Subject: Soft grippers for our training cells

We equip the technical colleges of our region, and we are about to tender for small robot cells in which students learn to pick and pack. We need a pneumatic gripper with soft fingers that forgives a badly taught position and doesn't mark the goods: fruit, bottles and cups 30 to 60 mm across, and thin pouches picked up by an edge. We expect to buy 1,000 a year.

It must hold 0.5 kg while the robot lifts at 5 m/s². The fingertips should open to at least 90 mm, so that a 60 mm bottle standing 15 mm off its place still fits between them. Open, and centred on the robot's axis, the gripper has to enter a compartment 130 by 100 mm. From the robot's adapter to the fingertips we allow 180 mm, and for the mass 350 g.

The adapter is a disc 63 mm across with four clearance holes for M4 on a 52 mm circle. Its screws are put in from the robot's side. The underside has a central recess 40 mm across and 5 mm deep. Two 6 mm tubes bring filtered air at 6 bar from our own valve. There is no electric supply at the wrist. The cells are indoors, dry and fenced.

Opening and shutting should each take no more than half a second, and teachers must be able to slow each one separately. No greased joints over the goods, please. Students should be able to renew the gripping surface, or reset the fingers for narrower or wider goods, in ten minutes with hand tools. A later lot may call for a stronger or an electric version, and parts that carry over would simplify our spares.

Price will weigh heavily in the award: we aim at 140 euros each, without valve and tubes. We take it that you have what firms in your trade have: lathes, machining centres, sheet metal work, printing and an assembly bench, with suppliers for castings, extrusions, mouldings in plastic and rubber, springs, plating and anodising.

# The design

**What has to be held, and how hard**

Lifting 0.5 kg at 5 m/s² takes 0.5 × (9.81 + 5) = 7.4 N of friction. I assume a coefficient of 0.8 between a rubber surface and dry goods, so two fingers must each press with at least 4.6 N. The worst place is the fingertip, where a pouch is pinched at the longest lever. Wide goods are the second case, because fingers that lean outward push the goods down.

The fingers could be hollow and bend under air. They would need a regulator, since 6 bar is far too much for a thin rubber chamber, and one cut would end the grip. I choose solid fingers that take no air: a triangle of two soft bands joined by hinged ribs, which curls round whatever presses on one band. A cylinder moves them. Three fingers would centre a bottle better, but they pinch a flat pouch badly, so there are two.

**106 mm of opening from 9 mm of stroke**

Parallel jaws come to mind first. For a 90 mm opening each finger face stands 45 mm from the middle, and the finger's root is 29 mm deep behind it. That makes 2 × (45 + 29) = 148 mm, too wide for the compartment. Swinging fingers stay within 116 mm across the open tips.

Each finger holder turns about a pin in a fixed post, 37.5 mm from the axis and 25 mm below the base plate. A yoke on the piston rod moves two links 14.5 mm long, and each takes hold of its holder 16 mm inward of the pivot. Rod out opens, rod in shuts. The pads meet after about 9.1 mm of rod travel, in which each tip moves in by 53 mm. Gripping on the push stroke would use the full bore, but then the links would have to act outside the posts, and the yoke's arms would have to get past them.

At 6 bar a 16 mm bore with a 6 mm rod pulls 0.6 × π/4 × (16² − 6²) = 104 N, or 52 N a side. With the tips shut the finger turns by 0.070 rad per mm of rod, so its torque is 52 / 0.070 = 740 N mm. I take off 15% for friction. That leaves 630 N mm. The tips are then 88 mm below the pivots, and the goods, which hang 37.5 mm inward of them, pull the fingers open as well. Just before the goods slip, each tip presses with 630 / (88 + 0.8 × 37.5) = 5.3 N, and the pair holds 2 × 0.8 × 5.3 = 8.5 N. A 12 mm bore with the same rod pulls 51 N and would hold 4.2 N, which is too little.

On a 60 mm bottle at the pads' middle the pads lean out by about 13.5°. Each presses with 13 N, but only 9.8 N just before the goods slip, since their friction pulls the fingers open here too. The pair then holds 2 × 9.8 × (0.8 cos 13.5° − sin 13.5°) = 11 N, even before the fingers curl.

Length decides the type of cylinder. The compact one has a body of 33.5 mm. A round cylinder of that bore and stroke is about 70 mm long and would bring the gripper to nearly 200 mm. The compact one is also a catalogue part, and a body of our own with bore, seals and rod would not fit the price.

**Pivots that run dry**

The links lean by up to 15°, so each carries 52 / cos 15° = 54 N when shutting, and 62 N if a finger is blocked while opening. Every pivot has two flanged acetal bearings. On the 3 mm pins they see 62 / (2 × 3 × 3) = 3.4 MPa, against about 10 MPa for dry acetal, which they stand without grease as they only rock, at some 5 mm/s. At the links' lower ends a stainless sleeve is clamped between the holder's plates and serves as the axle.

The yoke's arm is most heavily stressed where it leaves the hub, at a section about 5.9 wide and 5 high: 60 N × 7.2 mm gives roughly 18 MPa. The base plate's arms see about 20 MPa. Tripled for sharp corners that is 60 MPa, against a fatigue strength of about 95 MPa, so aluminium 6061-T6 is ample for both. The aluminium pieces weigh about 90 g together. In steel they would add some 170 g and break the mass limit.

The posts must stand square, or the pins bind. Each has a key in a keyway of the base plate. Its 0.08 mm of play over 8 mm of straight flank lets the post turn by about 0.6°, or 1.0° where the tolerances make it 0.14 mm. A side's bearings take up only 0.05 / 20 + 0.05 / 16 + 0.05 / 6.5 = 0.013 rad, or 0.8°. A fixture, still to be designed, must therefore hold each post square while its screws are tightened.

The cylinder's own bumper ends the opening stroke. A rubber washer under the base plate ends the closing stroke at 10 mm, if the bent fingers haven't stalled the piston before.

**Fingers that students can change**

The finger is injection moulded in TPU, parted in its middle plane. At 2,000 a year a mould pays, and printing them one by one would not. The soft root can't take a screw's clamping force, so it is a loop round a hard acetal core. The core has four holes at 6 mm pitch, and the plates have the same row without its outermost hole. In the middle, outward by one hole, or inward by one or two, the finger has at least two holes in line, which gives four settings. A fourth hole in the plates would also let it go outward by two, and the open gripper would then be about 140 mm wide, too much for the compartment. The gripping surface is a separate silicone pad: its cap goes over the tip, and its lugs hook in behind the contact band.

Flange, base plate and side plates are laser cut from sheet, then drilled, and tapped, pocketed or reamed as each needs. Posts, yoke and links are milled, with each pair of bearing seats made in one set-up. Castings would still need those seats and threads machined. All the aluminium pieces that we make are anodised.

**Air and wrist**

Each port has an elbow flow control that throttles the exhaust, so each movement has its own needle. The elbows send the tubes off sideways. Straight ones would point forward, where the needles already reach 43.5 mm from the axis. The upper port opens, the lower shuts.

The flange is tapped M4 for the robot's screws, since the flow controls leave no room for heads or a driver below. The heads of its two cylinder screws stand 3.5 mm into the adapter's recess. Spare holes in flange and base plate match the screws of a NEMA 17 motor, but its 22 mm centring boss doesn't fit the base plate's 11 mm bore. A 20 mm cylinder fits the flange's spare holes but needs another base plate. The yoke's four screws have the pattern of a T8 lead screw nut.

**Putting it together**

Bearings go into yoke, links and posts first. The washer is glued into the base plate, which is screwed to the cylinder. The yoke gets its hub disc and goes onto the rod. Each holder is built up on its front plate: pin, screws, sleeve, link, post, finger, then the rear plate and the nuts. The holder is lifted into place, its post screwed tight, and the link pin pressed in last. Flow controls and flange follow. To move a finger, a student takes out its two root screws. A pad peels off by hand.

**Against the brief**

- Holding 0.5 kg: 8.5 N at the tips and 11 N on 60 mm goods, against 7.4 N. On 30 mm goods I estimate 8 N a pad before the load pulls on it. To be tested, above all the friction on pouches, where the margin is small. Pouches need the middle setting or an inward one: set outward by one hole the tips barely meet.
- Unmarked goods: not shown. The pad's raised lattice presses with 13 N on 60 mm goods at its middle, and harder nearer the finger's root, so it has to be tried on ripe fruit at both places; if it marks, the pad needs a smooth face.
- Opening: met with the fingers in their middle setting, 106 mm at the tips; set inward by two holes they open to about 83 mm.
- Compartment: met in the middle setting, 116 mm wide and 43.5 mm forward of the axis, where 50 is allowed. The root screws then stand 12 mm apart, and 0.7 mm of play in their holes lets a tip lean out by 0.7 / 12 × 75 = 4.4 mm, which makes 125 mm at most. The side plates let the fingers go outward by one hole only: 116 + 2 × 6 = 128 mm. That spares only 1 mm a side, and the two root screws, now 6 mm apart, let a tip lean out by 0.7 / 6 × 75 = 8.8 mm, which makes up to 146 mm. This setting therefore misses the compartment unless the tips are pushed inward while the root screws are tightened, and even then it has still to be tried there.
- Length: met, 161 mm of 180 with the fingers at their lowest.
- Mass: about 280 g by estimate; to be weighed.
- Time: 9.1 mm at 50 mm/s is 0.18 s; to be tested with the needles set. Separate speeds: met.
- Adapter, tubes, no electrics: met, with four M4 threads on 52 mm, screw heads that span 36.5 mm of the recess's 40 and fill 3.5 mm of its 5, and two 6 mm sockets.
- No greased joints: met in the linkage; the cylinder's rod carries a trace of its maker's grease. Its seals need it, so the buyer has to be asked whether that trace may stay above the goods.
- Ten-minute change: to be tested.
- Later versions: partly met. The flange and the yoke can carry over, but either drive needs a changed base plate; neither is worked out.
- Price: not costed; quotes for 1,000 a year must show before the tender whether 140 euros can be kept. The catalogue cylinder, laser-cut plates and moulded fingers serve it.

Some weak spots remain. A 20 mm bar between the pads' middles gets only about 4 N a side, unless the fingers are set inward. Air alone holds the grip, so goods drop if the supply fails, and the buyer has to be asked whether they may; the valve should be plumbed to grip with its coil off. The linkage is open, and the gap above the yoke shuts with 104 N. The fence is no help to a student who goes in to change a finger or a pad, and with the coil off the gripper shuts. Safe hands at the gripper are therefore a need still missed. Before release the cell must get a dump valve ahead of the buyer's own, which vents the air while the gate is open; it adds to the cell's cost, and goods still held will drop. The buyer has to agree to it, and the valve's type and its link to the gate have to be worked out. The model doesn't have this valve.

design.py (build123d, millimetres) builds the pieces and their assembly, and ends with product, the parts list, where each made piece names the folder of its shop programs. Its other words: bodies: what moves as one, the first standing still; joins: how the copies of a body hold; joints: a tree, each at 0 in the pose drawn; stops: copies that meet at the end of a range; loops: pins that close a linkage; cables: drawn only; order: each copy with the way it comes from, and how far; show: about six seconds of the product at work; stands: false if it is held, hung or bolted down; mounted: what a wall, door or bench holds; carries: the load of its use; yearly: how many are made in a year; spec: the ratings, loads, sizes and flows of such a product; drives: what moves each axis; tools: tool points with their payload; tolerances: datums, sizes and fits that matter, by piece. Part 1 of 2:

FILE: design.py
"""Pneumatic gripper with two fin ray fingers: one compact cylinder swings both through a yoke and two links."""

from math import acos, atan2, cos, degrees, hypot, pi, radians, sin, sqrt, tan

from build123d import *


# ---- Cylinder SDA16x15, bought. Heights count from its front face, which looks down.
BORE, STROKE, ROD_D = 16, 15, 6
BARREL_W, BARREL_L, BARREL_CHAMFER = 29, 33.5, 2
BOSS_D, BOSS_H = 11, 1.5  # front boss
ROD_PROUD = 5.5  # when it is drawn in
ROD_OUT = ROD_PROUD + STROKE  # the rod stands fully out
ROD_FLATS, ROD_FLATS_L, ROD_THREAD_L = 5, 4, 7
MOUNT_SQUARE = 19.8  # two M5 threads on its diagonal, at both ends
MOUNT_BORE_D, MOUNT_BORE_L, MOUNT_THREAD_L, MOUNT_CORE_D = 6.5, 4.5, 12, 4.2
PORT_D, PORT_X, PORT_HEIGHTS, PORT_L = 5, 7.5, (7.5, 26.5), 4.5  # M5 x 0.8: the lower shuts, the upper opens
DUCT_D, DUCT_X, DUCT_HEIGHTS = 1.5, 6.8, (7.2, 27.7)
COVER_D, COVER_PLAY, NOSE_D = 17, 0.05, 13
FRONT_SEAT, REAR_SEAT, FRONT_NOSE, REAR_NOSE = 6, 29, 8, 28.5
CLIP_D, CLIP_BORE, CLIP_T, CLIP_GAP, CLIP_LAND = 17.8, 14.6, 1, 3, 0.7
COVER_CORD, COVER_GROOVE_D, COVER_GROOVE_W, COVER_SEAL_HEIGHTS = 1, 15.4, 1.4, (3.9, 30.4)
BUSH_D, BUSH_L, BUSH_PLAY, COVER_BORE = 8, 5, 0.05, 6.4
ROD_SEAL_D, ROD_SEAL_L, ROD_SEAL_Z = 9, 2.4, -0.5
PISTON_L, PISTON_PLAY, PISTON_PIN_D = 4.5, 0.1, 4
PISTON_CORD, PISTON_GROOVE_D, PISTON_GROOVE_W = 1.8, 13, 2.3
BUMPER_D, BUMPER_BORE, BUMPER_T, BUMPER_PROUD = 12, 8.5, 1, 0.5
PISTON_Z = FRONT_NOSE + BUMPER_PROUD

# ---- Elbow flow control, M5 to 6 mm tube, bought. Heights count from the port's face.
SPUD_L, GASKET_D, GASKET_T = 3.5, 7.8, 0.5
BANJO_D, BANJO_FROM, BANJO_TO = 10.4, 2, 13.5
HEX_AF, HEX_TO, LOCK_NUT_D, LOCK_NUT_T = 8, 16.5, 7.6, 2.2
NEEDLE_D, KNOB_D, KNOB_FROM, KNOB_TO, KNURL = 3, 5, 24, 29, 0.2
ELBOW_Z, NECK_D, SHOULDER_D, SOCKET_D = 8, 9.4, 12.2, 13.4
NECK_TO, SHOULDER_AT, SOCKET_FROM, SOCKET_TO = 6.4, 7.8, 11, 16.8
FERRULE_D, FERRULE_TO, COLLAR_NECK_D, COLLAR_D, COLLAR_FROM, COLLAR_TO, COLLAR_R = 12.6, 17.9, 9, 12.4, 19.2, 21.6, 0.5
STEM_D, STEM_BORE, WAIST_D, WAIST_FROM, WAIST_TO = 7.6, 2, 5.4, 4, 11.4
STEM_CORD, STEM_GROOVE_D, STEM_GROOVE_W, STEM_SEAL_HEIGHTS = 0.8, 6.3, 1.1, (3, 12.4)
CROSS_D, CROSS_HEIGHTS, CHECK_FROM, CHECK_TO = 1.5, (4.8, 9.2), 5.8, 7.8
NEEDLE_SEAT, NEEDLE_POINT, NEEDLE_POINT_D, NEEDLE_PITCH = 7, 6.2, 0.6, 0.35
NEEDLE_CORD, NEEDLE_GROOVE_D, NEEDLE_GROOVE_W, NEEDLE_SEAL_Z = 0.7, 1.85, 1, 12.4
TUBE_D, TUBE_STOP, AIRWAY_D = 6, 6.5, 2.2
SOCKET_BORE, TUBE_SEAL_FROM, TUBE_SEAL_TO, GRAB_RING_T = 10.6, 9, 11.5, 0.3
BARB_D, BARB_FROM, BARB_TO = 9.7, 12.8, 14.2
LIP_GRIP, SEAL_PLAY, SLIDE_PLAY = 0.2, 0.3, 0.1  # squeeze of a lip; its room lengthwise; play of sliding parts

# ---- Flange and base plate
BASE_Z = 119.4  # underside of the base plate, with the open tips on the floor
FLANGE_D, FLANGE_T = 60, 3
WRIST_PCD, WRIST_THREAD = 52, (4, 0.7)  # tapped: four M4 screws come down through the robot's adapter, so no head or driver passes the flow controls
SDA20_SQUARE, NEMA17_SQUARE = 24, 31  # spare holes for the series' other drives
M3_CLEAR, M4_CLEAR, M5_CLEAR = 3.2, 4.3, 5.3  # ISO 273 fine
BASE_W, BASE_T, BASE_CORNER_R, BASE_ROOT_R, BASE_END_R = 44, 4, 2, 3, 0.5
PILOT_D = BOSS_D + 0.05  # centres the plate on the cylinder's boss
BUFFER_D, BUFFER_BORE, BUFFER_T = 16, 10, 3  # a rubber washer under the plate ends the closing stroke
BUFFER_SEAT_D, BUFFER_SEAT_DEPTH = BUFFER_D + 0.1, 1
SPOT_FACE_D, SPOT_FACE_DEPTH = 10, 0.3  # on its buffer the yoke stays 0.4 off the heads of the base screws
KEYWAY_W, KEYWAY_DEPTH, KEY_H, KEY_PLAY = 5.5, 1.2, 1, 0.08  # a key on each post's foot places and squares it in the plate; its play leaves room for the anodising
KEY_BAND = 0.015  # plus or minus, on each flank of key and keyway

# ---- Linkage. A: yoke to link. B: link to holder. C: holder on post.
A_X, C_X, C_DROP, LINK_L = 18.5, 37.5, 25, 14.5
B_AT = (-16, -1.5)  # in the side plate, from C
BAR_W, BAR_DEPTH = 8, 15  # section of posts and links
POST_SCREW_PITCH, POST_THREAD_L, POST_DRILL_L = 8, 11, 13.5
SCALLOP_R, SCALLOP_DEPTH, SCALLOP_AT = 6, 0.5, 2.7  # room for the tie screw, so that the cylinder ends the opening stroke
YOKE_D, YOKE_T, YOKE_BORE, YOKE_ROOT_R, YOKE_EDGE = 22, 5, 10.5, 3, 0.5
ARM_W, ARM_H, ARM_REACH, ARM_LEAD_IN = 5, 8, 23, 0.5
HUB_PCD = 16  # four M3, the pattern of a T8 lead screw nut
DISC_D, DISC_T, RELIEF_D = 21.5, 3, 22.6
SPIGOT_D, SPIGOT_H, ROD_SOCKET_DEPTH = YOKE_BORE - 0.05, 2.5, 2
ROD_SOCKET_L, ROD_SOCKET_W, ROD_SOCKET_R = ROD_D + 0.1, ROD_FLATS + 0.1, 1.25  # holds the rod by its flats while its screw is tightened
FORK_DEPTH = 7.5  # from A to the slot's round bottom
FORK_FLARE, FORK_FLARE_L = 0.6, 1.5  # leads the fork over the yoke's bushes
EDGE, LEAD_IN = 0.2, 0.3  # broken edges; chamfers of seats

# ---- Pivots: two flanged polymer plain bearings each, which run dry
AXLE_D, SLEEVE_D, SEAT_D, EYE_D = 3, 5, 4.5, 6  # the seats are reamed H7
PIN_BUSH = (AXLE_D, SEAT_D, 3, 7.5, 0.75)  # at A and C: bore, outside, length, flange diameter, flange thickness
SLEEVE_BUSH = (SLEEVE_D, EYE_D, 5, 8, 0.5)  # at B, where the link floats along its sleeve
PIVOT_PLAY, PIVOT_GRIP = 0.05, 0.04  # pressed in, a bush runs so loose on its axle; it is sold so much larger than its seat, and its bore closes by as much
PIN_HOLE_D, PIN_SLIP_D, AXLE_HOLE_D = AXLE_D - 0.02, AXLE_D + 0.02, AXLE_D + 0.1  # reamed to grip a pin; reamed to pass it; drilled for a screw
FORK_PLAY, HOLDER_PLAY = 0.5, 0.3  # end play at A and at C
POST_BOSS_D = 7  # on both faces of a post: it carries the bush out to the side plate
FORK_W = ARM_W + 2 * PIN_BUSH[-1] + FORK_PLAY

FINGER_L, ROOT_H, ROOT_HALF, FLANK_ANGLE = 86, 11, 14.5, 10
ROOT_W, TIP_W = 20, 13
BAND_T, LOOP_T = 2.2, 2
RIB_COUNT, RIB_FIRST, RIB_PITCH = 6, 16.1, 10.2
RIB_T, HINGE_T, HINGE_L, RIB_RAMP, HINGE_R = 2.7, 1.1, 3.4, 1.3, 0.5
TIP_ROOM_END = 72  # where the last window ends under the cap
STUD_D, STUD_H, STUD_PITCH, STUD_ROWS, STUD_COLUMNS = 1.6, 0.25, 3, 4, 6  # on the bare root only
DRAFT = 0.6
HOLE_PITCH, HOLE_COUNT = 6, 4  # in the core; shifted by one hole outward, or by one or two inward, the finger has four settings
CORE_GRIP, CORE_R, CORE_HOLE_D = 0.2, 1, 3.4  # the root's loop is stretched over its white core

# ---- Side plate, from C
PLATE_T, PLATE_CORNER_R, ROW_HOLE_D = 2, 0.8, 3.3
ROW_AT, TIE_AT = (-3, -13.5), (6, 1)  # the tie screw holds the plates on pin C; it is bare between them, so its locking nut is only snug
PLATE_TOP, PLATE_SHOULDER, PLATE_TOP_FROM, PLATE_TOP_TO = 5, -4.5, 6.5, -1
BROW_R, BROW_ANGLE, LOBE_ANGLE = 4, 38, 68

# ---- Pad. Its origin is on the contact band, at the pad's upper edge; x points into the finger.
PAD_FROM, PAD_L, PAD_T, PAD_WALL = 9.8, 73, 1.7, 1
PAD_GRIP = 0.25  # it is stretched across the finger
LUG_T, LUG_REACH, LUG_GAP, LUG_RAMP = 1.2, 1.4, 2.2, 1
CAP_FROM, CAP_WALL, CAP_R = 68.2, 1.5, 3
TREAD_PITCH, TREAD_RIDGE, TREAD_DEPTH, TREAD_RIM = 5.4, 0.8, 0.4, 0.6

# ---- Screws: thread, pitch, length, head diameter, head height, key
FLANGE_SCREW = (5, 0.8, 14, 8.5, 3.5, 3)
BASE_SCREW = (5, 0.8, 14, 9.5, 2.75, 3)
POST_SCREW = (4, 0.7, 12, 7, 2.8, 2.5)
ROD_SCREW = (3, 0.5, 8, 5.5, 3, 2.5)
HUB_SCREW = ROD_SCREW
HOLDER_SCREW = (3, 0.5, 30, 4.5, 3, 2)
HEAD_KNURLS = 24  # round the heads of the flange and post screws
NUT_AF, NUT_HEX_H, NUT_H, NUT_CROWN_D, NUT_CROWN_R = 5.5, 2.4, 4, 5.2, 0.5

# ---- Worked out
SLOPE = tan(radians(FLANK_ANGLE))
TIP_Y = ROOT_H / 2 - FINGER_L
RIB_YS = [-RIB_FIRST - k * RIB_PITCH for k in range(RIB_COUNT)]
ROW_XS = [(k - (HOLE_COUNT - 1) / 2) * HOLE_PITCH for k in range(HOLE_COUNT)]
POST_EYE_W, SLEEVE_L = ROOT_W - HOLDER_PLAY - 2 * PIN_BUSH[-1], ROOT_W
PLATE_HEIGHTS = (ROOT_W / 2, -ROOT_W / 2 - PLATE_T)
PIN_A_L, PIN_C_L = BAR_DEPTH - 1, ROOT_W + 2 * PLATE_T
BARREL_Z = BASE_Z + BASE_T
FLANGE_Z = BARREL_Z + BARREL_L
ROD_END_Z = BARREL_Z - ROD_OUT
DISC_Z = ROD_END_Z + ROD_SOCKET_DEPTH - SPIGOT_H
YOKE_Z = DISC_Z + YOKE_T
BUFFER_Z = BASE_Z + BUFFER_SEAT_DEPTH - BUFFER_T
TRAVEL = round(BUFFER_Z - YOKE_Z, 1)  # 10 of the cylinder's 15
A_Z, C_Z = YOKE_Z - ARM_H / 2, BASE_Z - C_DROP
ON_FLOOR = (Align.CENTER, Align.CENTER, Align.MIN)
HANGING = (Align.CENTER, Align.CENTER, Align.MAX)


def on_circle(diameter, first):
    """Four places on a pitch circle."""
    return [(diameter / 2 * cos(radians(a)), diameter / 2 * sin(radians(a))) for a in range(first, 360, 90)]


def diagonal(square, way=1):
    """Two opposite corners of a square pattern."""
    return [(s * square / 2, s * way * square / 2) for s in (-1, 1)]


MOUNT_HOLES = diagonal(MOUNT_SQUARE)
POST_HOLES = [(s * C_X, t * POST_SCREW_PITCH / 2) for s in (1, -1) for t in (-1, 1)]
HUB_HOLES = on_circle(HUB_PCD, 45)
SPARE_HOLES = [(s * NEMA17_SQUARE / 2, t * NEMA17_SQUARE / 2) for s in (1, -1) for t in (-1, 0, 1)]
WRIST_HOLES = on_circle(WRIST_PCD, 0)
FLANGE_HOLES = [(MOUNT_HOLES + diagonal(SDA20_SQUARE, -1), M5_CLEAR), (diagonal(NEMA17_SQUARE), M3_CLEAR)]
BASE_HOLES = [(MOUNT_HOLES, M5_CLEAR), (POST_HOLES, M4_CLEAR), (SPARE_HOLES, M3_CLEAR)]
ROW_HOLES = [(ROW_AT[0] + x, ROW_AT[1]) for x in ROW_XS[:-1]]  # without the outermost, which would let the open fingers stand too wide


def half_depth(y):
    """From the finger's middle line to the outside of a band."""
    return ROOT_HALF + (y + ROOT_H / 2) * SLOPE


def half_width(y):
    """From the finger's parting plane to its side, below the root."""
    return ROOT_W / 2 + (y + ROOT_H / 2) * (ROOT_W - TIP_W) / 2 / (FINGER_L - ROOT_H)


def tilt(lift=0):
    """The finger's outward lean in degrees, with the rod drawn in by lift."""
    reach, rise, crank = C_X - A_X, A_Z + lift - C_Z, hypot(*B_AT)
    span = hypot(reach, rise)
    opening = acos((crank**2 + span**2 - LINK_L**2) / (2 * crank * span))
    return degrees(opening - atan2(rise, reach) - atan2(-B_AT[1], -B_AT[0]))


def on_holder(x, y, lift=0):
    """Where a point of the right side plate lies in the product, as x and z."""
    a = radians(tilt(lift))
    return C_X + x * cos(a) - y * sin(a), C_Z + x * sin(a) + y * cos(a)


def link_lean(lift=0):
    """The right link's lean in degrees: its fork lies inward of its eye."""
    x, z = on_holder(*B_AT, lift)
    return degrees(atan2(x - A_X, A_Z + lift - z))


def on_pad(x, y):
    """A point of the finger, in the pad's coordinates."""
    point = (PAD_PLACE.inverse() * Pos(x, y)).position
    return point.X, point.Y


def band_half_width(y):
    """The contact band's half width at the pad's y."""
    return half_width((PAD_PLACE * Pos(0, y)).position.Y)


def pad_at(down, lift=0):
    """Where the right pad's face lies in the product, so far below its upper edge."""
    point = (Pos(*ROW_AT) * PAD_PLACE * Pos(-PAD_T, -down)).position
    return on_holder(point.X, point.Y, lift)


PAD_PLACE = Pos(-half_depth(-PAD_FROM), -PAD_FROM) * Rot(0, 0, FLANK_ANGLE)
RIB_FEET = [on_pad(BAND_T - half_depth(y), y)[1] for y in RIB_YS]
LUG_SPANS = [(foot + LUG_GAP / 2, above - LUG_GAP / 2) for foot, above in zip(RIB_FEET, [LUG_GAP / 2, *RIB_FEET])]
B_X, B_Z = on_holder(*B_AT)
TIPS_MEET = next(k / 10 for k in range(10 * STROKE) if pad_at(PAD_L, k / 10)[0] <= 0)
FINGER_SWING = tilt() - tilt(TRAVEL)
LINK_SWING = link_lean() - min(link_lean(k / 10) for k in range(round(10 * TRAVEL)))


def turned(profile, axis=Axis.Z):
    """Adds the solid that an outline of (x, z) points sweeps round the axis."""
    with BuildSketch(Plane.XZ) as section:
        Polygon(*profile, align=None)
    return revolve(section.sketch, axis)


def rims(part, diameter, axis=Axis.Z):
    """The circular edges of that diameter that lie square to the axis."""
    circles = part.edges().filter_by(GeomType.CIRCLE)
    return circles.filter_by(lambda e: abs(2 * e.radius - diameter) < 1e-3 and abs(e.normal().dot(axis.direction)) > 0.99)


# ================================================================ made pieces


def make_flange():
    with BuildPart() as flange:
        Cylinder(FLANGE_D / 2, FLANGE_T, align=ON_FLOOR)
        chamfer(flange.edges().sort_by(Axis.Z)[-1], EDGE)
        with Locations(*WRIST_HOLES):
            Hole(WRIST_THREAD[0] / 2)
        for holes, diameter in FLANGE_HOLES:
            with Locations(*holes):
                Hole(diameter / 2)
    return flange.part


def base_outline():
    with BuildSketch() as outline:
        RectangleRounded(BASE_W, BASE_W, BASE_CORNER_R)
        RectangleRounded(2 * C_X + BAR_W, BAR_DEPTH, BASE_END_R)
        fillet([v for v in outline.vertices() if (Vector(abs(v.X), abs(v.Y)) - (BASE_W / 2, BAR_DEPTH / 2)).length < 1e-3], BASE_ROOT_R)
    return outline.sketch


def key_outline(width):
    """A post's key, or its keyway: it runs round both screws, along y."""
    with BuildSketch() as outline:
        SlotCenterToCenter(POST_SCREW_PITCH, width, rotation=90)
    return outline.sketch


def make_base_plate():
    """The underside, at z = 0, has the keyways, the buffer's seat and two spot faces."""
    keyways = [Pos(s * C_X, 0) * key_outline(KEYWAY_W).face() for s in (1, -1)]
    with BuildPart() as plate:
        extrude(base_outline(), BASE_T)
        chamfer(plate.faces().sort_by(Axis.Z)[-1].edges(), EDGE)
        extrude(keyways, KEYWAY_DEPTH, dir=(0, 0, 1), mode=Mode.SUBTRACT)
        chamfer([edge for mouth in plate.faces().sort_by(Axis.Z)[0].inner_wires() for edge in mouth.edges()], EDGE)
        Cylinder(BUFFER_SEAT_D / 2, BUFFER_SEAT_DEPTH, align=ON_FLOOR, mode=Mode.SUBTRACT)
        chamfer(rims(plate, BUFFER_SEAT_D).sort_by(Axis.Z)[0], EDGE)
        with Locations(*MOUNT_HOLES):
            Cylinder(SPOT_FACE_D / 2, SPOT_FACE_DEPTH, align=ON_FLOOR, mode=Mode.SUBTRACT)
        with Locations((0, 0, BASE_T)):
            CounterSinkHole(PILOT_D / 2, PILOT_D / 2 + LEAD_IN, counter_sink_angle=90)
        for holes, diameter in BASE_HOLES:
            with Locations(*holes):
                Hole(diameter / 2)
    return plate.part


def post_outline(length=C_DROP):
    with BuildSketch() as outline:
        Rectangle(BAR_W, length, align=(Align.CENTER, Align.MIN))
        Circle(BAR_W / 2)
        with Locations((BAR_W / 2 - SCALLOP_DEPTH + SCALLOP_R, SCALLOP_AT)):
            Circle(SCALLOP_R, mode=Mode.SUBTRACT)
    return outline.sketch


def post_key():
    """The key's outline, on the post's foot."""
    return Plane((0, C_DROP, 0), x_dir=(1, 0, 0), z_dir=(0, 1, 0)) * key_outline(KEYWAY_W - KEY_PLAY)


def make_post():
    """The origin is pivot C; the foot is at +y, and the scallop looks outward."""
    with BuildPart() as post:
        extrude(post_outline(), BAR_DEPTH / 2, both=True)
        chamfer(post.faces().filter_by(Axis.Z).edges().filter_by(lambda e: e.center().Y < C_DROP - EDGE), EDGE)
        Cylinder(POST_BOSS_D / 2, POST_EYE_W)
        Hole(SEAT_D / 2)
        chamfer(rims(post, SEAT_D), LEAD_IN)
        extrude(post_key(), KEY_H)
        chamfer(post.faces().sort_by(Axis.Y)[-1].edges(), EDGE)
        with Locations(Plane.ZX.offset(C_DROP + KEY_H)), GridLocations(POST_SCREW_PITCH, 0, 2, 1):
            Hole(POST_SCREW[0] / 2, POST_THREAD_L)
            Hole((POST_SCREW[0] - POST_SCREW[1]) / 2, POST_DRILL_L)
    return post.part


def link_outline():
    with BuildSketch() as outline:
        SlotCenterPoint((0, LINK_L / 2), (0, LINK_L), BAR_W)
    return outline.sketch


def make_link():
    """The origin is pivot B; the fork with pivot A is at +y. The pin slips through the cheek at +z and is pressed into the other."""
    tip = LINK_L + BAR_W / 2
    flare = [(tip - FORK_FLARE_L, FORK_W / 2), (tip + FORK_FLARE_L, FORK_W / 2 + 2 * FORK_FLARE)]
    with BuildPart() as link:
        extrude(link_outline(), BAR_DEPTH / 2, both=True)
        chamfer(link.faces().filter_by(Axis.Z).edges(), EDGE)
        Hole(EYE_D / 2)
        with Locations((0, LINK_L, BAR_DEPTH / 2)):
            Hole(PIN_HOLE_D / 2)
            Hole(PIN_SLIP_D / 2, BAR_DEPTH / 2)
        with BuildSketch(Plane.YZ):
            with Locations((LINK_L, 0)):
                SlotOverall(2 * FORK_DEPTH, FORK_W)
            Polygon(*[(y, -z) for y, z in flare], *reversed(flare), align=None)
        extrude(amount=BAR_W, both=True, mode=Mode.SUBTRACT)
        mouths = rims(link, EYE_D) + rims(link, PIN_HOLE_D) + rims(link, PIN_SLIP_D)
        chamfer([rim for rim in mouths if abs(rim.center().Z) > FORK_W / 2 + LEAD_IN], LEAD_IN)
    return link.part


def yoke_outline():
    with BuildSketch() as outline:
        Circle(YOKE_D / 2)
        Rectangle(2 * ARM_REACH, ARM_W)
        chamfer([v for v in outline.vertices() if abs(v.X) > A_X], ARM_LEAD_IN)
        fillet([v for v in outline.vertices() if abs(v.X) < YOKE_D / 2 and abs(abs(v.Y) - ARM_W / 2) < 1e-3], YOKE_ROOT_R)
    return outline.sketch


def make_yoke():
    """The origin is in the top face; the hub is relieved below for its disc."""
    with BuildPart() as yoke:
        extrude(yoke_outline(), -ARM_H)
        chamfer(yoke.faces().sort_by(Axis.Z)[-1].edges(), YOKE_EDGE)
        with Locations((0, 0, -YOKE_T)):
            Cylinder(RELIEF_D / 2, ARM_H, align=HANGING, mode=Mode.SUBTRACT)
        Hole(YOKE_BORE / 2)
        with Locations(*HUB_HOLES):
            Hole(HUB_SCREW[0] / 2)
        with Locations(Plane.XZ), Locations((A_X, -ARM_H / 2), (-A_X, -ARM_H / 2)):
            Hole(SEAT_D / 2)
        chamfer(rims(yoke, YOKE_BORE) + rims(yoke, SEAT_D, Axis.Y), LEAD_IN)
    return yoke.part


def make_hub_disc():
    """The origin is in the face that bears on the yoke."""
    with BuildPart() as disc:
        Cylinder(DISC_D / 2, DISC_T, align=HANGING)
        chamfer(rims(disc, DISC_D), EDGE)
        Cylinder(SPIGOT_D / 2, SPIGOT_H, align=ON_FLOOR)
        with BuildSketch(Plane.XY.offset(SPIGOT_H)):
            RectangleRounded(ROD_SOCKET_L, ROD_SOCKET_W, ROD_SOCKET_R)
        extrude(amount=-ROD_SOCKET_DEPTH, mode=Mode.SUBTRACT)
        chamfer(disc.edges().group_by(Axis.Z)[-1], LEAD_IN)
        with Locations((0, 0), *HUB_HOLES):
            Hole(M3_CLEAR / 2)
    return disc.part


def make_side_plate():
    """The origin is pivot C. Both flanks run on from the finger's bands."""
    foot, lean = ROW_AT[1] - ROOT_H / 2, radians(FLANK_ANGLE)
    lobe_r = (B_AT[0] - ROW_AT[0] + half_depth(B_AT[1] - ROW_AT[1])) * cos(lean)
    lobe_from, lobe_to = (Vector(B_AT) + Vector(lobe_r, 0).rotate(Axis.Z, a) for a in (LOBE_ANGLE, 180 + FLANK_ANGLE))
    corners = [
        (ROW_AT[0] - ROOT_HALF, foot),
        (ROW_AT[0] + ROOT_HALF, foot),
        (ROW_AT[0] + half_depth(PLATE_SHOULDER - ROW_AT[1]), PLATE_SHOULDER),
        (PLATE_TOP_FROM, PLATE_TOP),
    ]
    with BuildPart() as plate:
        with BuildSketch():
            with BuildLine():
                FilletPolyline(lobe_to, *corners, (PLATE_TOP_TO, PLATE_TOP), radius=PLATE_CORNER_R)
                brow = JernArc((PLATE_TOP_TO, PLATE_TOP), (-1, 0), BROW_R, BROW_ANGLE)
                TangentArc(brow @ 1, lobe_from, tangent=brow % 1)
                RadiusArc(lobe_from, lobe_to, -lobe_r)
            make_face()
        extrude(amount=PLATE_T, dir=(0, 0, 1))
        Hole(PIN_HOLE_D / 2)
        chamfer(rims(plate, PIN_HOLE_D), EDGE)
        with Locations(B_AT, TIE_AT):
            Hole(AXLE_HOLE_D / 2)
        with Locations(*ROW_HOLES):
            Hole(ROW_HOLE_D / 2)
    return plate.part


def make_sleeve():
    """The axle of pivot B: its screw clamps it between the side plates, and the link's bushes turn on it."""
    with BuildPart() as sleeve:
        Cylinder(SLEEVE_D / 2, SLEEVE_L)
        Hole(AXLE_HOLE_D / 2)
        chamfer(rims(sleeve, SLEEVE_D), EDGE)
    return sleeve.part


def finger_outline(top=ROOT_H / 2):
    """Root, both flanks and the round tip."""
    lean = radians(FLANK_ANGLE)
    apex = -ROOT_H / 2 - ROOT_HALF / SLOPE
    tip_r = (TIP_Y - apex) / (1 / sin(lean) - 1)
    with BuildSketch() as outline:
        Polygon((0, apex), (half_depth(top), top), (-half_depth(top), top), align=None)
        fillet(outline.vertices().sort_by(Axis.Y)[0], tip_r)
        fillet(outline.vertices().group_by(Axis.Y)[-1], HINGE_R)
    return outline.sketch


def rib_side(y, side):
    """The upper (1) or lower (-1) face of the rib at y, from left to right: thin hinges and a thick middle."""
    face = y + side * HINGE_T / 2
    span, thick = half_depth(face) - BAND_T, half_depth(y) - BAND_T - HINGE_L - RIB_RAMP
    right = [(thick, y + side * RIB_T / 2), (thick + RIB_RAMP, face)] * (thick > 0) + [(span, face)]
    return [(-x, h) for x, h in reversed(right)] + right


def finger_windows():
    """The rooms between root, ribs and tip."""
    root, tip = ([(s * (half_depth(y) - BAND_T), y) for s in (-1, 1)] for y in (-ROOT_H / 2, -TIP_ROOM_END))
    roofs, floors = [root] + [rib_side(y, -1) for y in RIB_YS], [rib_side(y, 1) for y in RIB_YS] + [tip]
    with BuildSketch() as windows:
        for roof, floor in zip(roofs, floors):
            Polygon(*floor, *reversed(roof), align=None)
        on_bands = [v for v in windows.vertices() if abs(abs(v.X) - half_depth(v.Y) + BAND_T) < 1e-3]
        fillet([v for v in on_bands if v.Y > RIB_YS[-1] - HINGE_T], HINGE_R)
    return windows.sketch


def finger_taper(grow=0):
    """The finger's width from root to tip, as a prism across its depth."""
    end = TIP_Y - ROOT_H
    side = [(ROOT_H, ROOT_W / 2 + grow), (-ROOT_H / 2, ROOT_W / 2 + grow), (end, half_width(end) + grow)]
    with BuildPart() as taper:
        with BuildSketch(Plane.YZ):
            Polygon(*side, *[(y, -z) for y, z in reversed(side)], align=None)
        extrude(amount=2 * ROOT_HALF, both=True)
    return taper.part


def core_blank(grow=0):
    """The root core without its holes: it tapers toward +z and seats in the root's loop."""
    top = ROOT_H / 2 - LOOP_T + grow
    with BuildPart() as blank:
        with BuildSketch(Plane.XY.offset(-ROOT_W / 2)) as outline:
            Polygon(*[(s * (half_depth(y) - BAND_T + grow), y) for s, y in ((-1, -top), (1, -top), (1, top), (-1, top))], align=None)
            fillet(outline.vertices(), CORE_R)
        extrude(amount=ROOT_W, taper=DRAFT)
    return blank.part


def make_finger():
    """Two bands joined by hinged ribs, drafted both ways from z = 0. The band at -x touches the work."""
    taper, socket = finger_taper(), core_blank()
    with BuildPart() as finger:
        extrude(finger_outline(), ROOT_W / 2)
        extrude(finger_windows(), ROOT_W / 2, mode=Mode.SUBTRACT)
        draft(finger.faces() - finger.faces().filter_by(Axis.Z), Plane.XY, DRAFT)
        mirror(about=Plane.XY)
        add(taper, mode=Mode.INTERSECT)
        add(socket, mode=Mode.SUBTRACT)
        band = Pos(-half_depth(0), 0) * Rot(0, 0, FLANK_ANGLE) * Pos(STUD_H, -STUD_PITCH / 2) * Rot(0, -90, 0)
        with Locations(band), GridLocations(STUD_PITCH, STUD_PITCH, STUD_COLUMNS, STUD_ROWS):
            Cone(STUD_D / 2 + STUD_H, STUD_D / 2 - STUD_H, 2 * STUD_H, align=ON_FLOOR)
    return finger.part


def core_holes():
    """The room for the finger screws, with draft."""
    with BuildPart() as holes:
        with GridLocations(HOLE_PITCH, 0, HOLE_COUNT, 1):
            Cone(CORE_HOLE_D / 2 + ROOT_W * tan(radians(DRAFT)), CORE_HOLE_D / 2, ROOT_W)
    return holes.part


def make_root_core():
    """Carries the clamping force of the finger screws, which the soft root could not."""
    blank, holes = core_blank(CORE_GRIP), core_holes()
    with BuildPart() as core:
        add(blank)
        add(holes, mode=Mode.SUBTRACT)
    return core.part


def pad_blank():
    """The pad's outside: a strip along the contact band, and the cap at the tip."""
    back, lean = BAND_T + LUG_T, tan(radians(2 * FLANK_ANGLE))
    rim = on_pad(half_depth(-CAP_FROM) + CAP_WALL, -CAP_FROM)
    heel = (rim[0] - (PAD_L + rim[1]) * lean, -PAD_L)
    width = PAD_PLACE.inverse() * finger_taper(PAD_WALL)
    with BuildPart() as blank:
        with BuildSketch() as outline:
            Polygon((-PAD_T, 0), (-PAD_T, -PAD_L), heel, rim, (back, rim[1] + (rim[0] - back) * SLOPE), (back, 0), align=None)
            fillet(outline.vertices().sort_by_distance(heel)[0], CAP_R)
        extrude(amount=ROOT_W, both=True)
        add(width, mode=Mode.INTERSECT)
    return blank.part


def tread():
    """Diamond pockets that leave a raised lattice inside a plain rim; x runs along the pad."""
    ends = [(y, band_half_width(y) + PAD_WALL - TREAD_RIM) for y in (-TREAD_RIM, TREAD_RIM - PAD_L)]
    side, step = TREAD_PITCH / sqrt(2) - TREAD_RIDGE, TREAD_PITCH / 2
    rows, columns = round(PAD_L / step), round(ROOT_W / 2 / step)
    with BuildSketch() as pockets:
        with Locations(*[(-TREAD_RIM - i * step, j * step) for i in range(rows) for j in range(-columns, columns + 1) if (i + j) % 2]):
            Rectangle(side, side, rotation=45)
        Polygon(*ends, *[(y, -z) for y, z in reversed(ends)], align=None, mode=Mode.INTERSECT)
    return pockets.faces().filter_by(lambda pocket: pocket.area > side**2 / 6)


def pad_room():
    """What the finger takes up inside the pad, and the shape of the mould's mandrel: it has draft toward its back."""
    outline = PAD_PLACE.inverse() * finger_outline(top=2 * ROOT_H)
    ends = [(y, band_half_width(y) - PAD_GRIP) for y in (2 * ROOT_H, -FINGER_L)]
    with BuildPart() as room:
        with BuildSketch(Plane.YZ.offset(-PAD_T)):
            Polygon(*ends, *[(y, -z) for y, z in reversed(ends)], align=None)
        extrude(amount=ROOT_HALF, dir=(1, 0, 0), taper=DRAFT)
        extrude(outline, ROOT_W, both=True, mode=Mode.INTERSECT)
    return room.part


def pad_lugs():
    """A lug on each side of each window, to lie behind the contact band."""
    outside, between = (PAD_PLACE.inverse() * finger_taper(grow) for grow in (PAD_WALL, -LUG_REACH))
    with BuildPart() as lugs:
        with BuildSketch():
            for foot, head in LUG_SPANS:
                Polygon((BAND_T, foot), (BAND_T + LUG_T, foot + LUG_RAMP), (BAND_T + LUG_T, head - LUG_RAMP), (BAND_T, head), align=None)
        extrude(amount=ROOT_W, both=True)
        add(outside, mode=Mode.INTERSECT)
        add(between, mode=Mode.SUBTRACT)
    return lugs.part


def make_pad():
    """A silicone sleeve: the cap goes over the tip, and the lugs hook in between the ribs."""
    blank, room, lugs = pad_blank(), pad_room(), pad_lugs()
    pockets = [Plane.YZ.offset(-PAD_T) * pocket for pocket in tread()]
    with BuildPart() as pad:
        add(blank)
        add(room, mode=Mode.SUBTRACT)
        with Locations((BAND_T + LUG_T / 2, 0)):  # between the lugs the side walls are lower
            Box(LUG_T, -LUG_SPANS[-1][0] - LUG_RAMP, 2 * ROOT_W, align=(Align.MIN, Align.MAX, Align.CENTER), mode=Mode.SUBTRACT)
        add(lugs)
        extrude(pockets, TREAD_DEPTH, dir=(1, 0, 0), mode=Mode.SUBTRACT)
    return pad.part


# ================================================================ bought: the cylinder


def make_barrel():
    with BuildPart() as barrel:
        Box(BARREL_W, BARREL_W, BARREL_L, align=ON_FLOOR)
        chamfer(barrel.edges().filter_by(Axis.Z), BARREL_CHAMFER)
        Hole(BORE / 2)
        with Locations(*MOUNT_HOLES):
            Hole(MOUNT_CORE_D / 2)
        for end, seat in ((Plane.YX, FRONT_SEAT), (Plane.XY.offset(BARREL_L), BARREL_L - REAR_SEAT)):
            with Locations(end):
                Hole(COVER_D / 2, seat)
                with Locations((0, 0, -CLIP_LAND)):
                    Cylinder(CLIP_D / 2, CLIP_T, align=HANGING, mode=Mode.SUBTRACT)
                with Locations(*MOUNT_HOLES):
                    CounterBoreHole(BASE_SCREW[0] / 2, MOUNT_BORE_D / 2, MOUNT_BORE_L, MOUNT_THREAD_L)
        with Locations(Plane.XZ.offset(BARREL_W / 2)):
            with Locations(*[(PORT_X, z) for z in PORT_HEIGHTS]):
                Hole(PORT_D / 2, PORT_L)
            with Locations(*[(DUCT_X, z) for z in DUCT_HEIGHTS]):
                Hole(DUCT_D / 2, BARREL_W / 2)
    return barrel.part


def ring(outside, bore, low, high, mode=Mode.ADD):
    """Adds or cuts a plain ring round z."""
    with BuildSketch(Plane.XY.offset(low)) as section:
        Circle(outside / 2)
        if bore:
            Circle(bore / 2, mode=Mode.SUBTRACT)
    return extrude(section.sketch, high - low, mode=mode)


def groove(outside, root, z, width):
    """Cuts a seal's groove round z."""
    return ring(outside, root, z - width / 2, z + width / 2, Mode.SUBTRACT)


def make_ring(outside, bore, high):
    with BuildPart() as plain:
        ring(outside, bore, 0, high)
    return plain.part


def make_o_ring(bore, root, cord):
    """Drawn round, midway between the bore and the root of its groove; it presses on both."""
    with BuildPart() as seal:
        Torus((bore + root) / 4, cord / 2)
    return seal.part


def make_front_cover():
    with BuildPart() as cover:
        ring(BOSS_D, 0, -BOSS_H, FRONT_SEAT)
        ring(COVER_D - COVER_PLAY, 0, CLIP_LAND + CLIP_T, FRONT_SEAT)
        ring(NOSE_D, 0, FRONT_SEAT, FRONT_NOSE)
        groove(COVER_D, COVER_GROOVE_D, COVER_SEAL_HEIGHTS[0], COVER_GROOVE_W)
        Hole(COVER_BORE / 2)
        ring(ROD_SEAL_D, 0, ROD_SEAL_Z, ROD_SEAL_Z + ROD_SEAL_L, Mode.SUBTRACT)
        ring(BUSH_D, 0, FRONT_NOSE - BUSH_L, FRONT_NOSE, Mode.SUBTRACT)
    return cover.part


def make_rear_cover():
    with BuildPart() as cover:
        ring(NOSE_D, 0, REAR_NOSE, BARREL_L - CLIP_LAND)
        ring(COVER_D - COVER_PLAY, 0, REAR_SEAT, BARREL_L - CLIP_LAND - CLIP_T)
        groove(COVER_D, COVER_GROOVE_D, COVER_SEAL_HEIGHTS[1], COVER_GROOVE_W)
    return cover.part


def make_retaining_ring():
    with BuildPart() as clip:
        ring(CLIP_D, CLIP_BORE, 0, CLIP_T)
        Box(CLIP_D, CLIP_GAP, 2 * CLIP_T, align=(Align.MIN, Align.CENTER, Align.CENTER), mode=Mode.SUBTRACT)
    return clip.part


def make_cup_seal(outside, bore, high):
    """A lip seal for that gland. Its hollow looks up, toward the pressure; its lips are drawn free, and press on both walls."""
    middle, hollow = (outside + bore) / 4, (outside - bore) / 12
    inner, outer = bore / 2 - LIP_GRIP, outside / 2 + LIP_GRIP
    with BuildPart() as seal:
        turned([(bore / 2, 0), (outside / 2, 0), (outer, high), (middle + hollow, high), (middle, high / 2), (middle - hollow, high), (inner, high)])
    return seal.part


def make_piston():
    with BuildPart() as piston:
        ring(BORE - PISTON_PLAY, PISTON_PIN_D, 0, PISTON_L)
        groove(BORE, PISTON_GROOVE_D, PISTON_L / 2, PISTON_GROOVE_W)
        sunk = BUMPER_T - BUMPER_PROUD
        ring(BUMPER_D, BUMPER_BORE, 0, sunk, Mode.SUBTRACT)
        ring(BUMPER_D, BUMPER_BORE, PISTON_L - sunk, PISTON_L, Mode.SUBTRACT)
        ring(ROD_D, 0, PISTON_L - BUMPER_T, PISTON_L, Mode.SUBTRACT)
    return piston.part


def make_rod():
    """The origin is the tapped end; the other is riveted over the piston."""
    shoulder = ROD_OUT + PISTON_Z
    with BuildPart() as rod:
        ring(ROD_D, 0, 0, shoulder)
        ring(PISTON_PIN_D, 0, shoulder, shoulder + PISTON_L)
        ring(ROD_D, 0, shoulder + PISTON_L - BUMPER_T, shoulder + PISTON_L)
        ring(ROD_SCREW[0], 0, 0, ROD_THREAD_L, Mode.SUBTRACT)
        with GridLocations(0, ROD_FLATS + ROD_D, 1, 2):
            Box(ROD_D, ROD_D, ROD_FLATS_L, align=ON_FLOOR, mode=Mode.SUBTRACT)
    return rod.part


# ================================================================ bought: the flow control


def knurled(diameter, low, high, teeth):
    """Adds a straight-knurled round."""
    with BuildSketch(Plane.XY.offset(low)) as section:
        Polygon(*[Vector(diameter / 2 - KNURL * (k % 2), 0).rotate(Axis.Z, 180 * k / teeth) for k in range(2 * teeth)], align=None)
    return extrude(section.sketch, high - low)


def hexagon(across_flats, low, high):
    """Adds a hexagon with its corners turned off."""
    flat, corner = across_flats / 2, across_flats / sqrt(3)
    edge = (corner - flat) * 0.8
    with BuildPart(mode=Mode.PRIVATE) as nut:
        turned([(0, low), (flat, low), (corner, low + edge), (corner, high - edge), (flat, high), (0, high)])
        with BuildSketch(Plane.XY.offset(low)) as section:
            RegularPolygon(flat, 6, major_radius=False)
        extrude(section.sketch, high - low, mode=Mode.INTERSECT)
    return add(nut.part)


def make_valve_stem():
    """Supply air passes the check seal on its waist; exhaust air must pass the needle."""
    with BuildPart() as stem:
        hexagon(HEX_AF, BANJO_TO, HEX_TO)
        ring(PORT_D, 0, -SPUD_L, GASKET_T)
        ring(HEX_AF, 0, GASKET_T, BANJO_FROM)
        ring(STEM_D - SLIDE_PLAY, 0, BANJO_FROM, BANJO_TO)
        ring(STEM_D, WAIST_D, WAIST_FROM, WAIST_TO, Mode.SUBTRACT)
        for z in STEM_SEAL_HEIGHTS:
            groove(STEM_D, STEM_GROOVE_D, z, STEM_GROOVE_W)
        ring(STEM_BORE, 0, -SPUD_L, NEEDLE_SEAT, Mode.SUBTRACT)
        ring(NEEDLE_D, 0, NEEDLE_SEAT, HEX_TO, Mode.SUBTRACT)
        with Locations(Plane.YZ), Locations(*[(0, z) for z in CROSS_HEIGHTS]):
            Hole(CROSS_D / 2)
    return stem.part


def make_needle():
    with BuildPart() as needle:
        turned([(0, NEEDLE_POINT), (NEEDLE_POINT_D / 2, NEEDLE_POINT), (NEEDLE_D / 2, WAIST_TO), (NEEDLE_D / 2, KNOB_FROM), (0, KNOB_FROM)])
        groove(NEEDLE_D, NEEDLE_GROOVE_D, NEEDLE_SEAL_Z, NEEDLE_GROOVE_W)
        knurled(KNOB_D, KNOB_FROM, KNOB_TO - EDGE, 16)
        ring(KNOB_D - 3 * KNURL, 0, KNOB_TO - EDGE, KNOB_TO)
    return needle.part


def make_lock_nut():
    with BuildPart() as nut:
        knurled(LOCK_NUT_D, HEX_TO, HEX_TO + LOCK_NUT_T, 18)
        ring(NEEDLE_D, 0, HEX_TO, HEX_TO + LOCK_NUT_T, Mode.SUBTRACT)
    return nut.part


def make_elbow():
    """The swivelling body: a ring round the stem, and the socket toward +x."""
    outside = [(0, 0), (0, NECK_D), (NECK_TO, NECK_D), (SHOULDER_AT, SHOULDER_D), (SOCKET_FROM, SOCKET_D), (SOCKET_TO, SOCKET_D), (SOCKET_TO, 0)]
    with BuildPart() as elbow:
        turned([(x, ELBOW_Z + d / 2) for x, d in outside], Axis((0, 0, ELBOW_Z), (1, 0, 0)))
        fillet(rims(elbow, SHOULDER_D, Axis.X), SOCKET_FROM - SHOULDER_AT)
        ring(BANJO_D, 0, BANJO_FROM, BANJO_TO)
        Hole(STEM_D / 2)
        with Locations(Plane.YZ.offset(SOCKET_TO)):
            with Locations((0, ELBOW_Z)):
                CounterBoreHole(TUBE_D / 2, SOCKET_BORE / 2, SOCKET_TO - TUBE_SEAL_FROM, SOCKET_TO - TUBE_STOP)
            with Locations((0, CROSS_HEIGHTS[1])):
                Hole(AIRWAY_D / 2, SOCKET_TO)
    return elbow.part


def make_ferrule():
    """Lies along z, as do the tube seal, the grab ring and the collar."""
    with BuildPart() as ferrule:
        ring(FERRULE_D, COLLAR_NECK_D + SLIDE_PLAY, SOCKET_TO, FERRULE_TO)
        fillet(rims(ferrule, FERRULE_D).sort_by(Axis.Z)[-1], COLLAR_R)
        ring(SOCKET_BORE, COLLAR_NECK_D + SLIDE_PLAY, BARB_TO, SOCKET_TO)
        ring(SOCKET_BORE, BARB_D + SLIDE_PLAY, TUBE_SEAL_TO + GRAB_RING_T, BARB_TO)
    return ferrule.part


def make_grab_ring():
    with BuildPart() as grab:
        ring(SOCKET_BORE, TUBE_D - LIP_GRIP, TUBE_SEAL_TO, TUBE_SEAL_TO + GRAB_RING_T)
        with PolarLocations(TUBE_D / 2, 8):
            Box(COLLAR_NECK_D - TUBE_D, GRAB_RING_T, 2 * SOCKET_TO, mode=Mode.SUBTRACT)
    return grab.part


def make_release_collar():
    bore = TUBE_D + 2 * SLIDE_PLAY
    with BuildPart() as collar:
        ring(COLLAR_D, bore, COLLAR_FROM, COLLAR_TO)
        fillet(rims(collar, COLLAR_D), COLLAR_R)
        ring(COLLAR_NECK_D, bore, BARB_TO, COLLAR_FROM)
        nose = TUBE_SEAL_TO + GRAB_RING_T
        turned([(bore / 2, nose), (bore / 2 + LEAD_IN, nose), (BARB_D / 2, BARB_FROM), (BARB_D / 2, BARB_TO), (bore / 2, BARB_TO)])
    return collar.part


# ================================================================ bought: bearings and fasteners


def make_bush(bore, outside, length, flange_d, flange_t):
    """As sold, before its seat closes the bore. The flange's underside is z = 0."""
    free_bore = bore + PIVOT_PLAY + PIVOT_GRIP
    with BuildPart() as bush:
        ring(outside + PIVOT_GRIP, 0, flange_t - length, 0)
        chamfer(bush.edges().sort_by(Axis.Z)[0], EDGE)
        ring(flange_d, 0, 0, flange_t)
        Hole(free_bore / 2)
        chamfer(rims(bush, free_bore).sort_by(Axis.Z)[-1], LEAD_IN)
    return bush.part


def make_pin(length):
    with BuildPart() as pin:
        Cylinder(AXLE_D / 2, length, align=ON_FLOOR)
        chamfer(rims(pin, AXLE_D), LEAD_IN)
    return pin.part


def make_screw(d, pitch, length, head_d, head_h, key, button=False, knurls=0):
    with BuildPart() as screw:
        if button:
            with BuildSketch(Plane.XZ):
                with BuildLine():
                    Polyline((0.65 * key, head_h), (0, head_h), (0, 0), (head_d / 2, 0), (head_d / 2, head_h / 7))
                    RadiusArc((head_d / 2, head_h / 7), (0.65 * key, head_h), -head_d * 0.6)
                make_face()
            revolve(axis=Axis.Z)
        elif knurls:
            Cylinder(head_d / 2 - 1.5 * KNURL, head_h, align=ON_FLOOR)
            knurled(head_d, LEAD_IN, head_h - LEAD_IN, knurls)
        else:
            Cylinder(head_d / 2, head_h, align=ON_FLOOR)
            chamfer(screw.edges().sort_by(Axis.Z)[-1], d / 12)
        Cylinder(d / 2, length, align=HANGING)
        chamfer(screw.edges().sort_by(Axis.Z)[0], 0.7 * pitch)
        with BuildSketch(Plane.XY.offset(head_h)):
            RegularPolygon(key / 2, 6, major_radius=False)
        extrude(amount=-0.55 * head_h, mode=Mode.SUBTRACT)
    return screw.part


def make_nut():
    with BuildPart() as nut:
        hexagon(NUT_AF, 0, NUT_HEX_H)
        ring(NUT_CROWN_D, 0, NUT_HEX_H, NUT_H)  # takes in the nylon locking ring
        fillet(nut.edges().sort_by(Axis.Z)[-1], NUT_CROWN_R)
        Hole(HOLDER_SCREW[0] / 2)
    return nut.part


# ================================================================ assembly


def across(x, z, y):
    """A place on an axle, with its z pointing away from the gripper's middle plane."""
    return Pos(x, y, z) * Rot(90 if y <= 0 else -90, 0, 0)


def both_faces(axle, y):
    """The front and the rear place on an axle, right side first."""
    return [across(s * axle[0], axle[1], t * y) for s in (1, -1) for t in (-1, 1)]

PIVOT_A, PIVOT_B, PIVOT_C = (A_X, A_Z), (B_X, B_Z), (C_X, C_Z)
SIDES = [Rot(0, 0, 0), Rot(0, 0, 180)]  # right, left
UPRIGHT, UPSIDE_DOWN = Rot(90, 0, 0), Rot(180, 0, 0)

if __name__ == "__main__":
    holders = [side * across(*PIVOT_C, 0) * Rot(0, 0, tilt()) for side in SIDES]
    fingers = [holder * Pos(*ROW_AT) for holder in holders]
    links = [across(s * B_X, B_Z, 0) * Rot(0, 0, s * link_lean()) for s in (1, -1)]
    bolts = [(s * x, z) for s in (1, -1) for x, z in (on_holder(*at) for at in (B_AT, TIE_AT, ROW_HOLES[0], ROW_HOLES[-1]))]
    cylinder, piston = Pos(0, 0, BARREL_Z), Pos(0, 0, BARREL_Z + PISTON_Z)
    ports = [Pos(PORT_X, -BARREL_W / 2, BARREL_Z + z) * UPRIGHT for z in PORT_HEIGHTS]
    sockets = [port * Pos(0, 0, ELBOW_Z) * Rot(0, 90, 0) for port in ports]

    post, link, side_plate, finger, root_core, pad = make_post(), make_link(), make_side_plate(), make_finger(), make_root_core(), make_pad()
    sleeve, pin_bush, sleeve_bush = make_sleeve(), make_bush(*PIN_BUSH), make_bush(*SLEEVE_BUSH)
    pin_a, pin_c = make_pin(PIN_A_L), make_pin(PIN_C_L)
    cover_seal, retaining_ring, bumper = make_o_ring(COVER_D, COVER_GROOVE_D, COVER_CORD), make_retaining_ring(), make_ring(BUMPER_D, BUMPER_BORE, BUMPER_T)
    stem, needle, lock_nut, elbow, gasket = make_valve_stem(), make_needle(), make_lock_nut(), make_elbow(), make_ring(GASKET_D, PORT_D, GASKET_T)
    ferrule, grab_ring, collar = make_ferrule(), make_grab_ring(), make_release_collar()
    tube_seal = make_cup_seal(SOCKET_BORE, TUBE_D, TUBE_SEAL_TO - TUBE_SEAL_FROM - SEAL_PLAY)
    check_seal, stem_seal = make_cup_seal(STEM_D, WAIST_D, CHECK_TO - CHECK_FROM), make_o_ring(STEM_D, STEM_GROOVE_D, STEM_CORD)
    needle_seal = make_o_ring(NEEDLE_D, NEEDLE_GROOVE_D, NEEDLE_CORD)
    flange_screw, post_screw = make_screw(*FLANGE_SCREW, knurls=HEAD_KNURLS), make_screw(*POST_SCREW, knurls=HEAD_KNURLS)
    base_screw, hub_screw, holder_screw, nut = make_screw(*BASE_SCREW, button=True), make_screw(*HUB_SCREW), make_screw(*HOLDER_SCREW), make_nut()

    assembly = Compound(children=[
        Pos(0, 0, FLANGE_Z) * make_flange(),  # Flange-1
        *[Pos(x, y, FLANGE_Z + FLANGE_T) * flange_screw for x, y in MOUNT_HOLES],  # Flange screw
        cylinder * make_barrel(),  # Cylinder barrel-1
        cylinder * make_front_cover(),  # Cylinder front cover-1
        cylinder * make_rear_cover(),  # Cylinder rear cover-1
        *[cylinder * Pos(0, 0, z) * cover_seal for z in COVER_SEAL_HEIGHTS],  # Cover O-ring
        *[cylinder * Pos(0, 0, z) * retaining_ring for z in (CLIP_LAND, BARREL_L - CLIP_LAND - CLIP_T)],  # Retaining ring
        cylinder * Pos(0, 0, FRONT_NOSE - BUSH_L) * make_ring(BUSH_D, ROD_D + BUSH_PLAY, BUSH_L),  # Guide bush-1
        cylinder * Pos(0, 0, ROD_SEAL_Z) * make_cup_seal(ROD_SEAL_D, ROD_D, ROD_SEAL_L - SEAL_PLAY),  # Rod seal-1
        Pos(0, 0, ROD_END_Z) * make_rod(),  # Piston rod-1
        piston * make_piston(),  # Piston-1
        piston * Pos(0, 0, PISTON_L / 2) * make_o_ring(BORE, PISTON_GROOVE_D, PISTON_CORD),  # Piston seal-1
        *[piston * Pos(0, 0, z) * bumper for z in (-BUMPER_PROUD, PISTON_L + BUMPER_PROUD - BUMPER_T)],  # Bumper
        *[port * Rot(0, 0, 30) * stem for port in ports],  # Flow control stem
        *[port * gasket for port in ports],  # Port gasket
        *[port * Pos(0, 0, z) * stem_seal for z in STEM_SEAL_HEIGHTS for port in ports],  # Stem O-ring
        *[port * Pos(0, 0, CHECK_TO) * UPSIDE_DOWN * check_seal for port in ports],  # Check seal
        *[port * needle for port in ports],  # Needle
        *[port * Pos(0, 0, NEEDLE_SEAL_Z) * needle_seal for port in ports],  # Needle O-ring
        *[port * lock_nut for port in ports],  # Needle lock nut
        *[port * elbow for port in ports],  # Flow control elbow
        *[socket * Pos(0, 0, TUBE_SEAL_TO) * UPSIDE_DOWN * tube_seal for socket in sockets],  # Tube seal
        *[socket * grab_ring for socket in sockets],  # Grab ring
        *[socket * ferrule for socket in sockets],  # Socket ferrule
        *[socket * collar for socket in sockets],  # Release collar
        Pos(0, 0, BASE_Z) * make_base_plate(),  # Base plate-1
        Pos(0, 0, BUFFER_Z) * make_ring(BUFFER_D, BUFFER_BORE, BUFFER_T),  # Buffer-1
        *[Pos(x, y, BASE_Z + SPOT_FACE_DEPTH) * UPSIDE_DOWN * base_screw for x, y in MOUNT_HOLES],  # Base screw
        *[side * across(*PIVOT_C, 0) * post for side in SIDES],  # Post
        *[Pos(x, y, BARREL_Z) * post_screw for x, y in POST_HOLES],  # Post screw
        Pos(0, 0, YOKE_Z) * make_yoke(),  # Yoke-1
        Pos(0, 0, DISC_Z) * make_hub_disc(),  # Hub disc-1
        *[Pos(x, y, DISC_Z - DISC_T) * UPSIDE_DOWN * hub_screw for x, y in HUB_HOLES],  # Hub screw
        Pos(0, 0, DISC_Z - DISC_T) * UPSIDE_DOWN * make_screw(*ROD_SCREW),  # Rod screw-1
        *[place * link for place in links],  # Link
        *[place * pin_bush for place in both_faces(PIVOT_A, ARM_W / 2) + both_faces(PIVOT_C, POST_EYE_W / 2)],  # Pin bush
        *[place * sleeve_bush for place in both_faces(PIVOT_B, BAR_DEPTH / 2)],  # Sleeve bush
        *[side * across(*PIVOT_B, 0) * sleeve for side in SIDES],  # Sleeve
        *[side * across(*PIVOT_A, 0) * Pos(0, 0, -PIN_A_L / 2) * pin_a for side in SIDES],  # Link pin
        *[side * across(*PIVOT_C, 0) * Pos(0, 0, -PIN_C_L / 2) * pin_c for side in SIDES],  # Post pin
        *[holder * Pos(0, 0, z) * side_plate for holder, way in zip(holders, (1, -1)) for z in PLATE_HEIGHTS[::way]],  # Side plate
        *[place * finger for place in fingers],  # Finger
        *[place * root_core for place in fingers],  # Root core
        *[place * PAD_PLACE * pad for place in fingers],  # Pad
        *[across(x, z, -PIN_C_L / 2) * holder_screw for x, z in bolts],  # Holder screw
        *[across(x, z, PIN_C_L / 2) * nut for x, z in bolts],  # Holder nut
    ])


# ================================================================ product


def copies(name, *numbers):
    return [f"{name}-{n}" for n in numbers]


def made(folder, material="aluminium 6061-T6", finish="anodised aluminium", **more):
    return {"folder": folder, "material": material, "finish": finish, **more}


def bought(unit, material, finish, grams, **more):
    return {"bought": unit, "material": material, "finish": finish, "grams": grams, **more}


def thread(male, d, pitch, start, end):
    return {"male": male, "d": d, "pitch": pitch, "from": list(start), "to": list(end)}


def needle_thread(male, low, high):
    return thread(male, NEEDLE_D, NEEDLE_PITCH, (0, 0, low), (0, 0, high))


def screw(name, sizes, grams):
    d, pitch, length = sizes[:3]
    return bought(f"{name} M{d}x{length}", "stainless steel 304", "stainless steel", grams, threads=[thread(True, d, pitch, (0, 0, 0), (0, 0, -length))])


def plain_bearing(sizes, grams):
    return bought("flanged polymer plain bearing {}x{}x{}, flange {}x{}, bore D11 once pressed into H7".format(*sizes), "acetal (POM)", "white plastic", grams)


CYLINDER = "compact pneumatic cylinder SDA16x15, double acting, 1 MPa"
FLOW_CONTROL = "elbow flow control valve SL6-M5, meter-out, for 6 mm tube"
RUBBER = ("rubber NBR", "black rubber")
NICKELLED = ("brass C360", "nickel")
STAINLESS = {"material": "stainless steel 304", "finish": "stainless steel"}
M5 = BASE_SCREW[:2]
BARREL_THREADS = [
    *[thread(False, *M5, (x, y, MOUNT_BORE_L), (x, y, MOUNT_THREAD_L)) for x, y in MOUNT_HOLES],
    *[thread(False, *M5, (x, y, BARREL_L - MOUNT_BORE_L), (x, y, BARREL_L - MOUNT_THREAD_L)) for x, y in MOUNT_HOLES],
    *[thread(False, *M5, (PORT_X, -BARREL_W / 2, z), (PORT_X, PORT_L - BARREL_W / 2, z)) for z in PORT_HEIGHTS],
]
ROD_THREADS = [thread(False, *ROD_SCREW[:2], (0, 0, 0), (0, 0, ROD_THREAD_L))]
STEM_THREADS = [thread(True, *M5, (0, 0, 0), (0, 0, -SPUD_L)), needle_thread(False, BANJO_TO, HEX_TO)]
CYLINDER_CASE = ["Cylinder barrel-1", "Cylinder front cover-1", "Cylinder rear cover-1", "Guide bush-1", "Rod seal-1"]
CYLINDER_CASE += copies("Cover O-ring", 1, 2) + copies("Retaining ring", 1, 2)
CYLINDER_OUTPUT = ["Piston rod-1", "Piston-1", "Piston seal-1", *copies("Bumper", 1, 2)]
FLOW_CONTROL_PARTS = ["Flow control stem", "Port gasket", "Stem O-ring", "Check seal", "Needle", "Needle O-ring", "Needle lock nut"]
FLOW_CONTROL_PARTS += ["Flow control elbow", "Tube seal", "Grab ring", "Socket ferrule", "Release collar"]
HUB_SCREWS = copies("Hub screw", 1, 2, 3, 4)
UP, DOWN, FRONT, REAR = [0, 0, 1], [0, 0, -1], [0, -1, 0], [0, 1, 0]


class Side:
    """The copies of one finger and its linkage; n is 1 on the right and 2 on the left. Pairs are front, rear."""

    def __init__(self, name, n, way):
        self.name, self.way = name, way
        self.post, self.link, self.pin_a, self.pin_c = f"Post-{n}", f"Link-{n}", f"Link pin-{n}", f"Post pin-{n}"
        self.finger, self.core, self.pad, self.sleeve = f"Finger-{n}", f"Root core-{n}", f"Pad-{n}", f"Sleeve-{n}"
        pair, four = (2 * n - 1, 2 * n), range(4 * n - 3, 4 * n + 1)
        self.a, self.b, self.c = copies("Pin bush", *pair), copies("Sleeve bush", *pair), copies("Pin bush", *(k + 4 for k in pair))
        self.plates, self.post_screws = (copies(piece, *pair) for piece in ("Side plate", "Post screw"))
        self.screws, self.nuts = (copies(piece, *four) for piece in ("Holder screw", "Holder nut"))

    def at(self, pivot):
        return [self.way * pivot[0], 0, pivot[1]]

    def bodies(self):
        holder = [*self.plates, self.finger, self.core, self.pad, self.pin_c, self.sleeve, *self.screws, *self.nuts]
        return {f"{self.name} link": [self.link, self.pin_a, *self.b], f"{self.name} finger": holder}

    def joins(self):
        seats = (("Yoke-1", self.a), (self.link, self.b), (self.post, self.c))
        return [
            *[[bush, seat, "press"] for seat, bushes in seats for bush in bushes],
            *[[self.pin_c, plate, "press"] for plate in self.plates],
            [self.pin_a, self.link, "press"],
            [self.core, self.finger, "press"],
            [self.pad, self.finger, "snap"],
        ]

    def joints(self):
        hinges = ((f"{self.name} finger", "frame", PIVOT_C, FINGER_SWING), (f"{self.name} link", "slider", PIVOT_A, LINK_SWING))
        return [
            {"name": body, "type": "hinge", "on": on, "moves": body, "at": self.at(pivot), "axis": [0, self.way, 0], "range": [0, round(swing, 1)]}
            for body, on, pivot, swing in hinges
        ]

    def loop(self):
        return {"between": [f"{self.name} link", f"{self.name} finger"], "at": self.at(PIVOT_B), "axis": REAR}
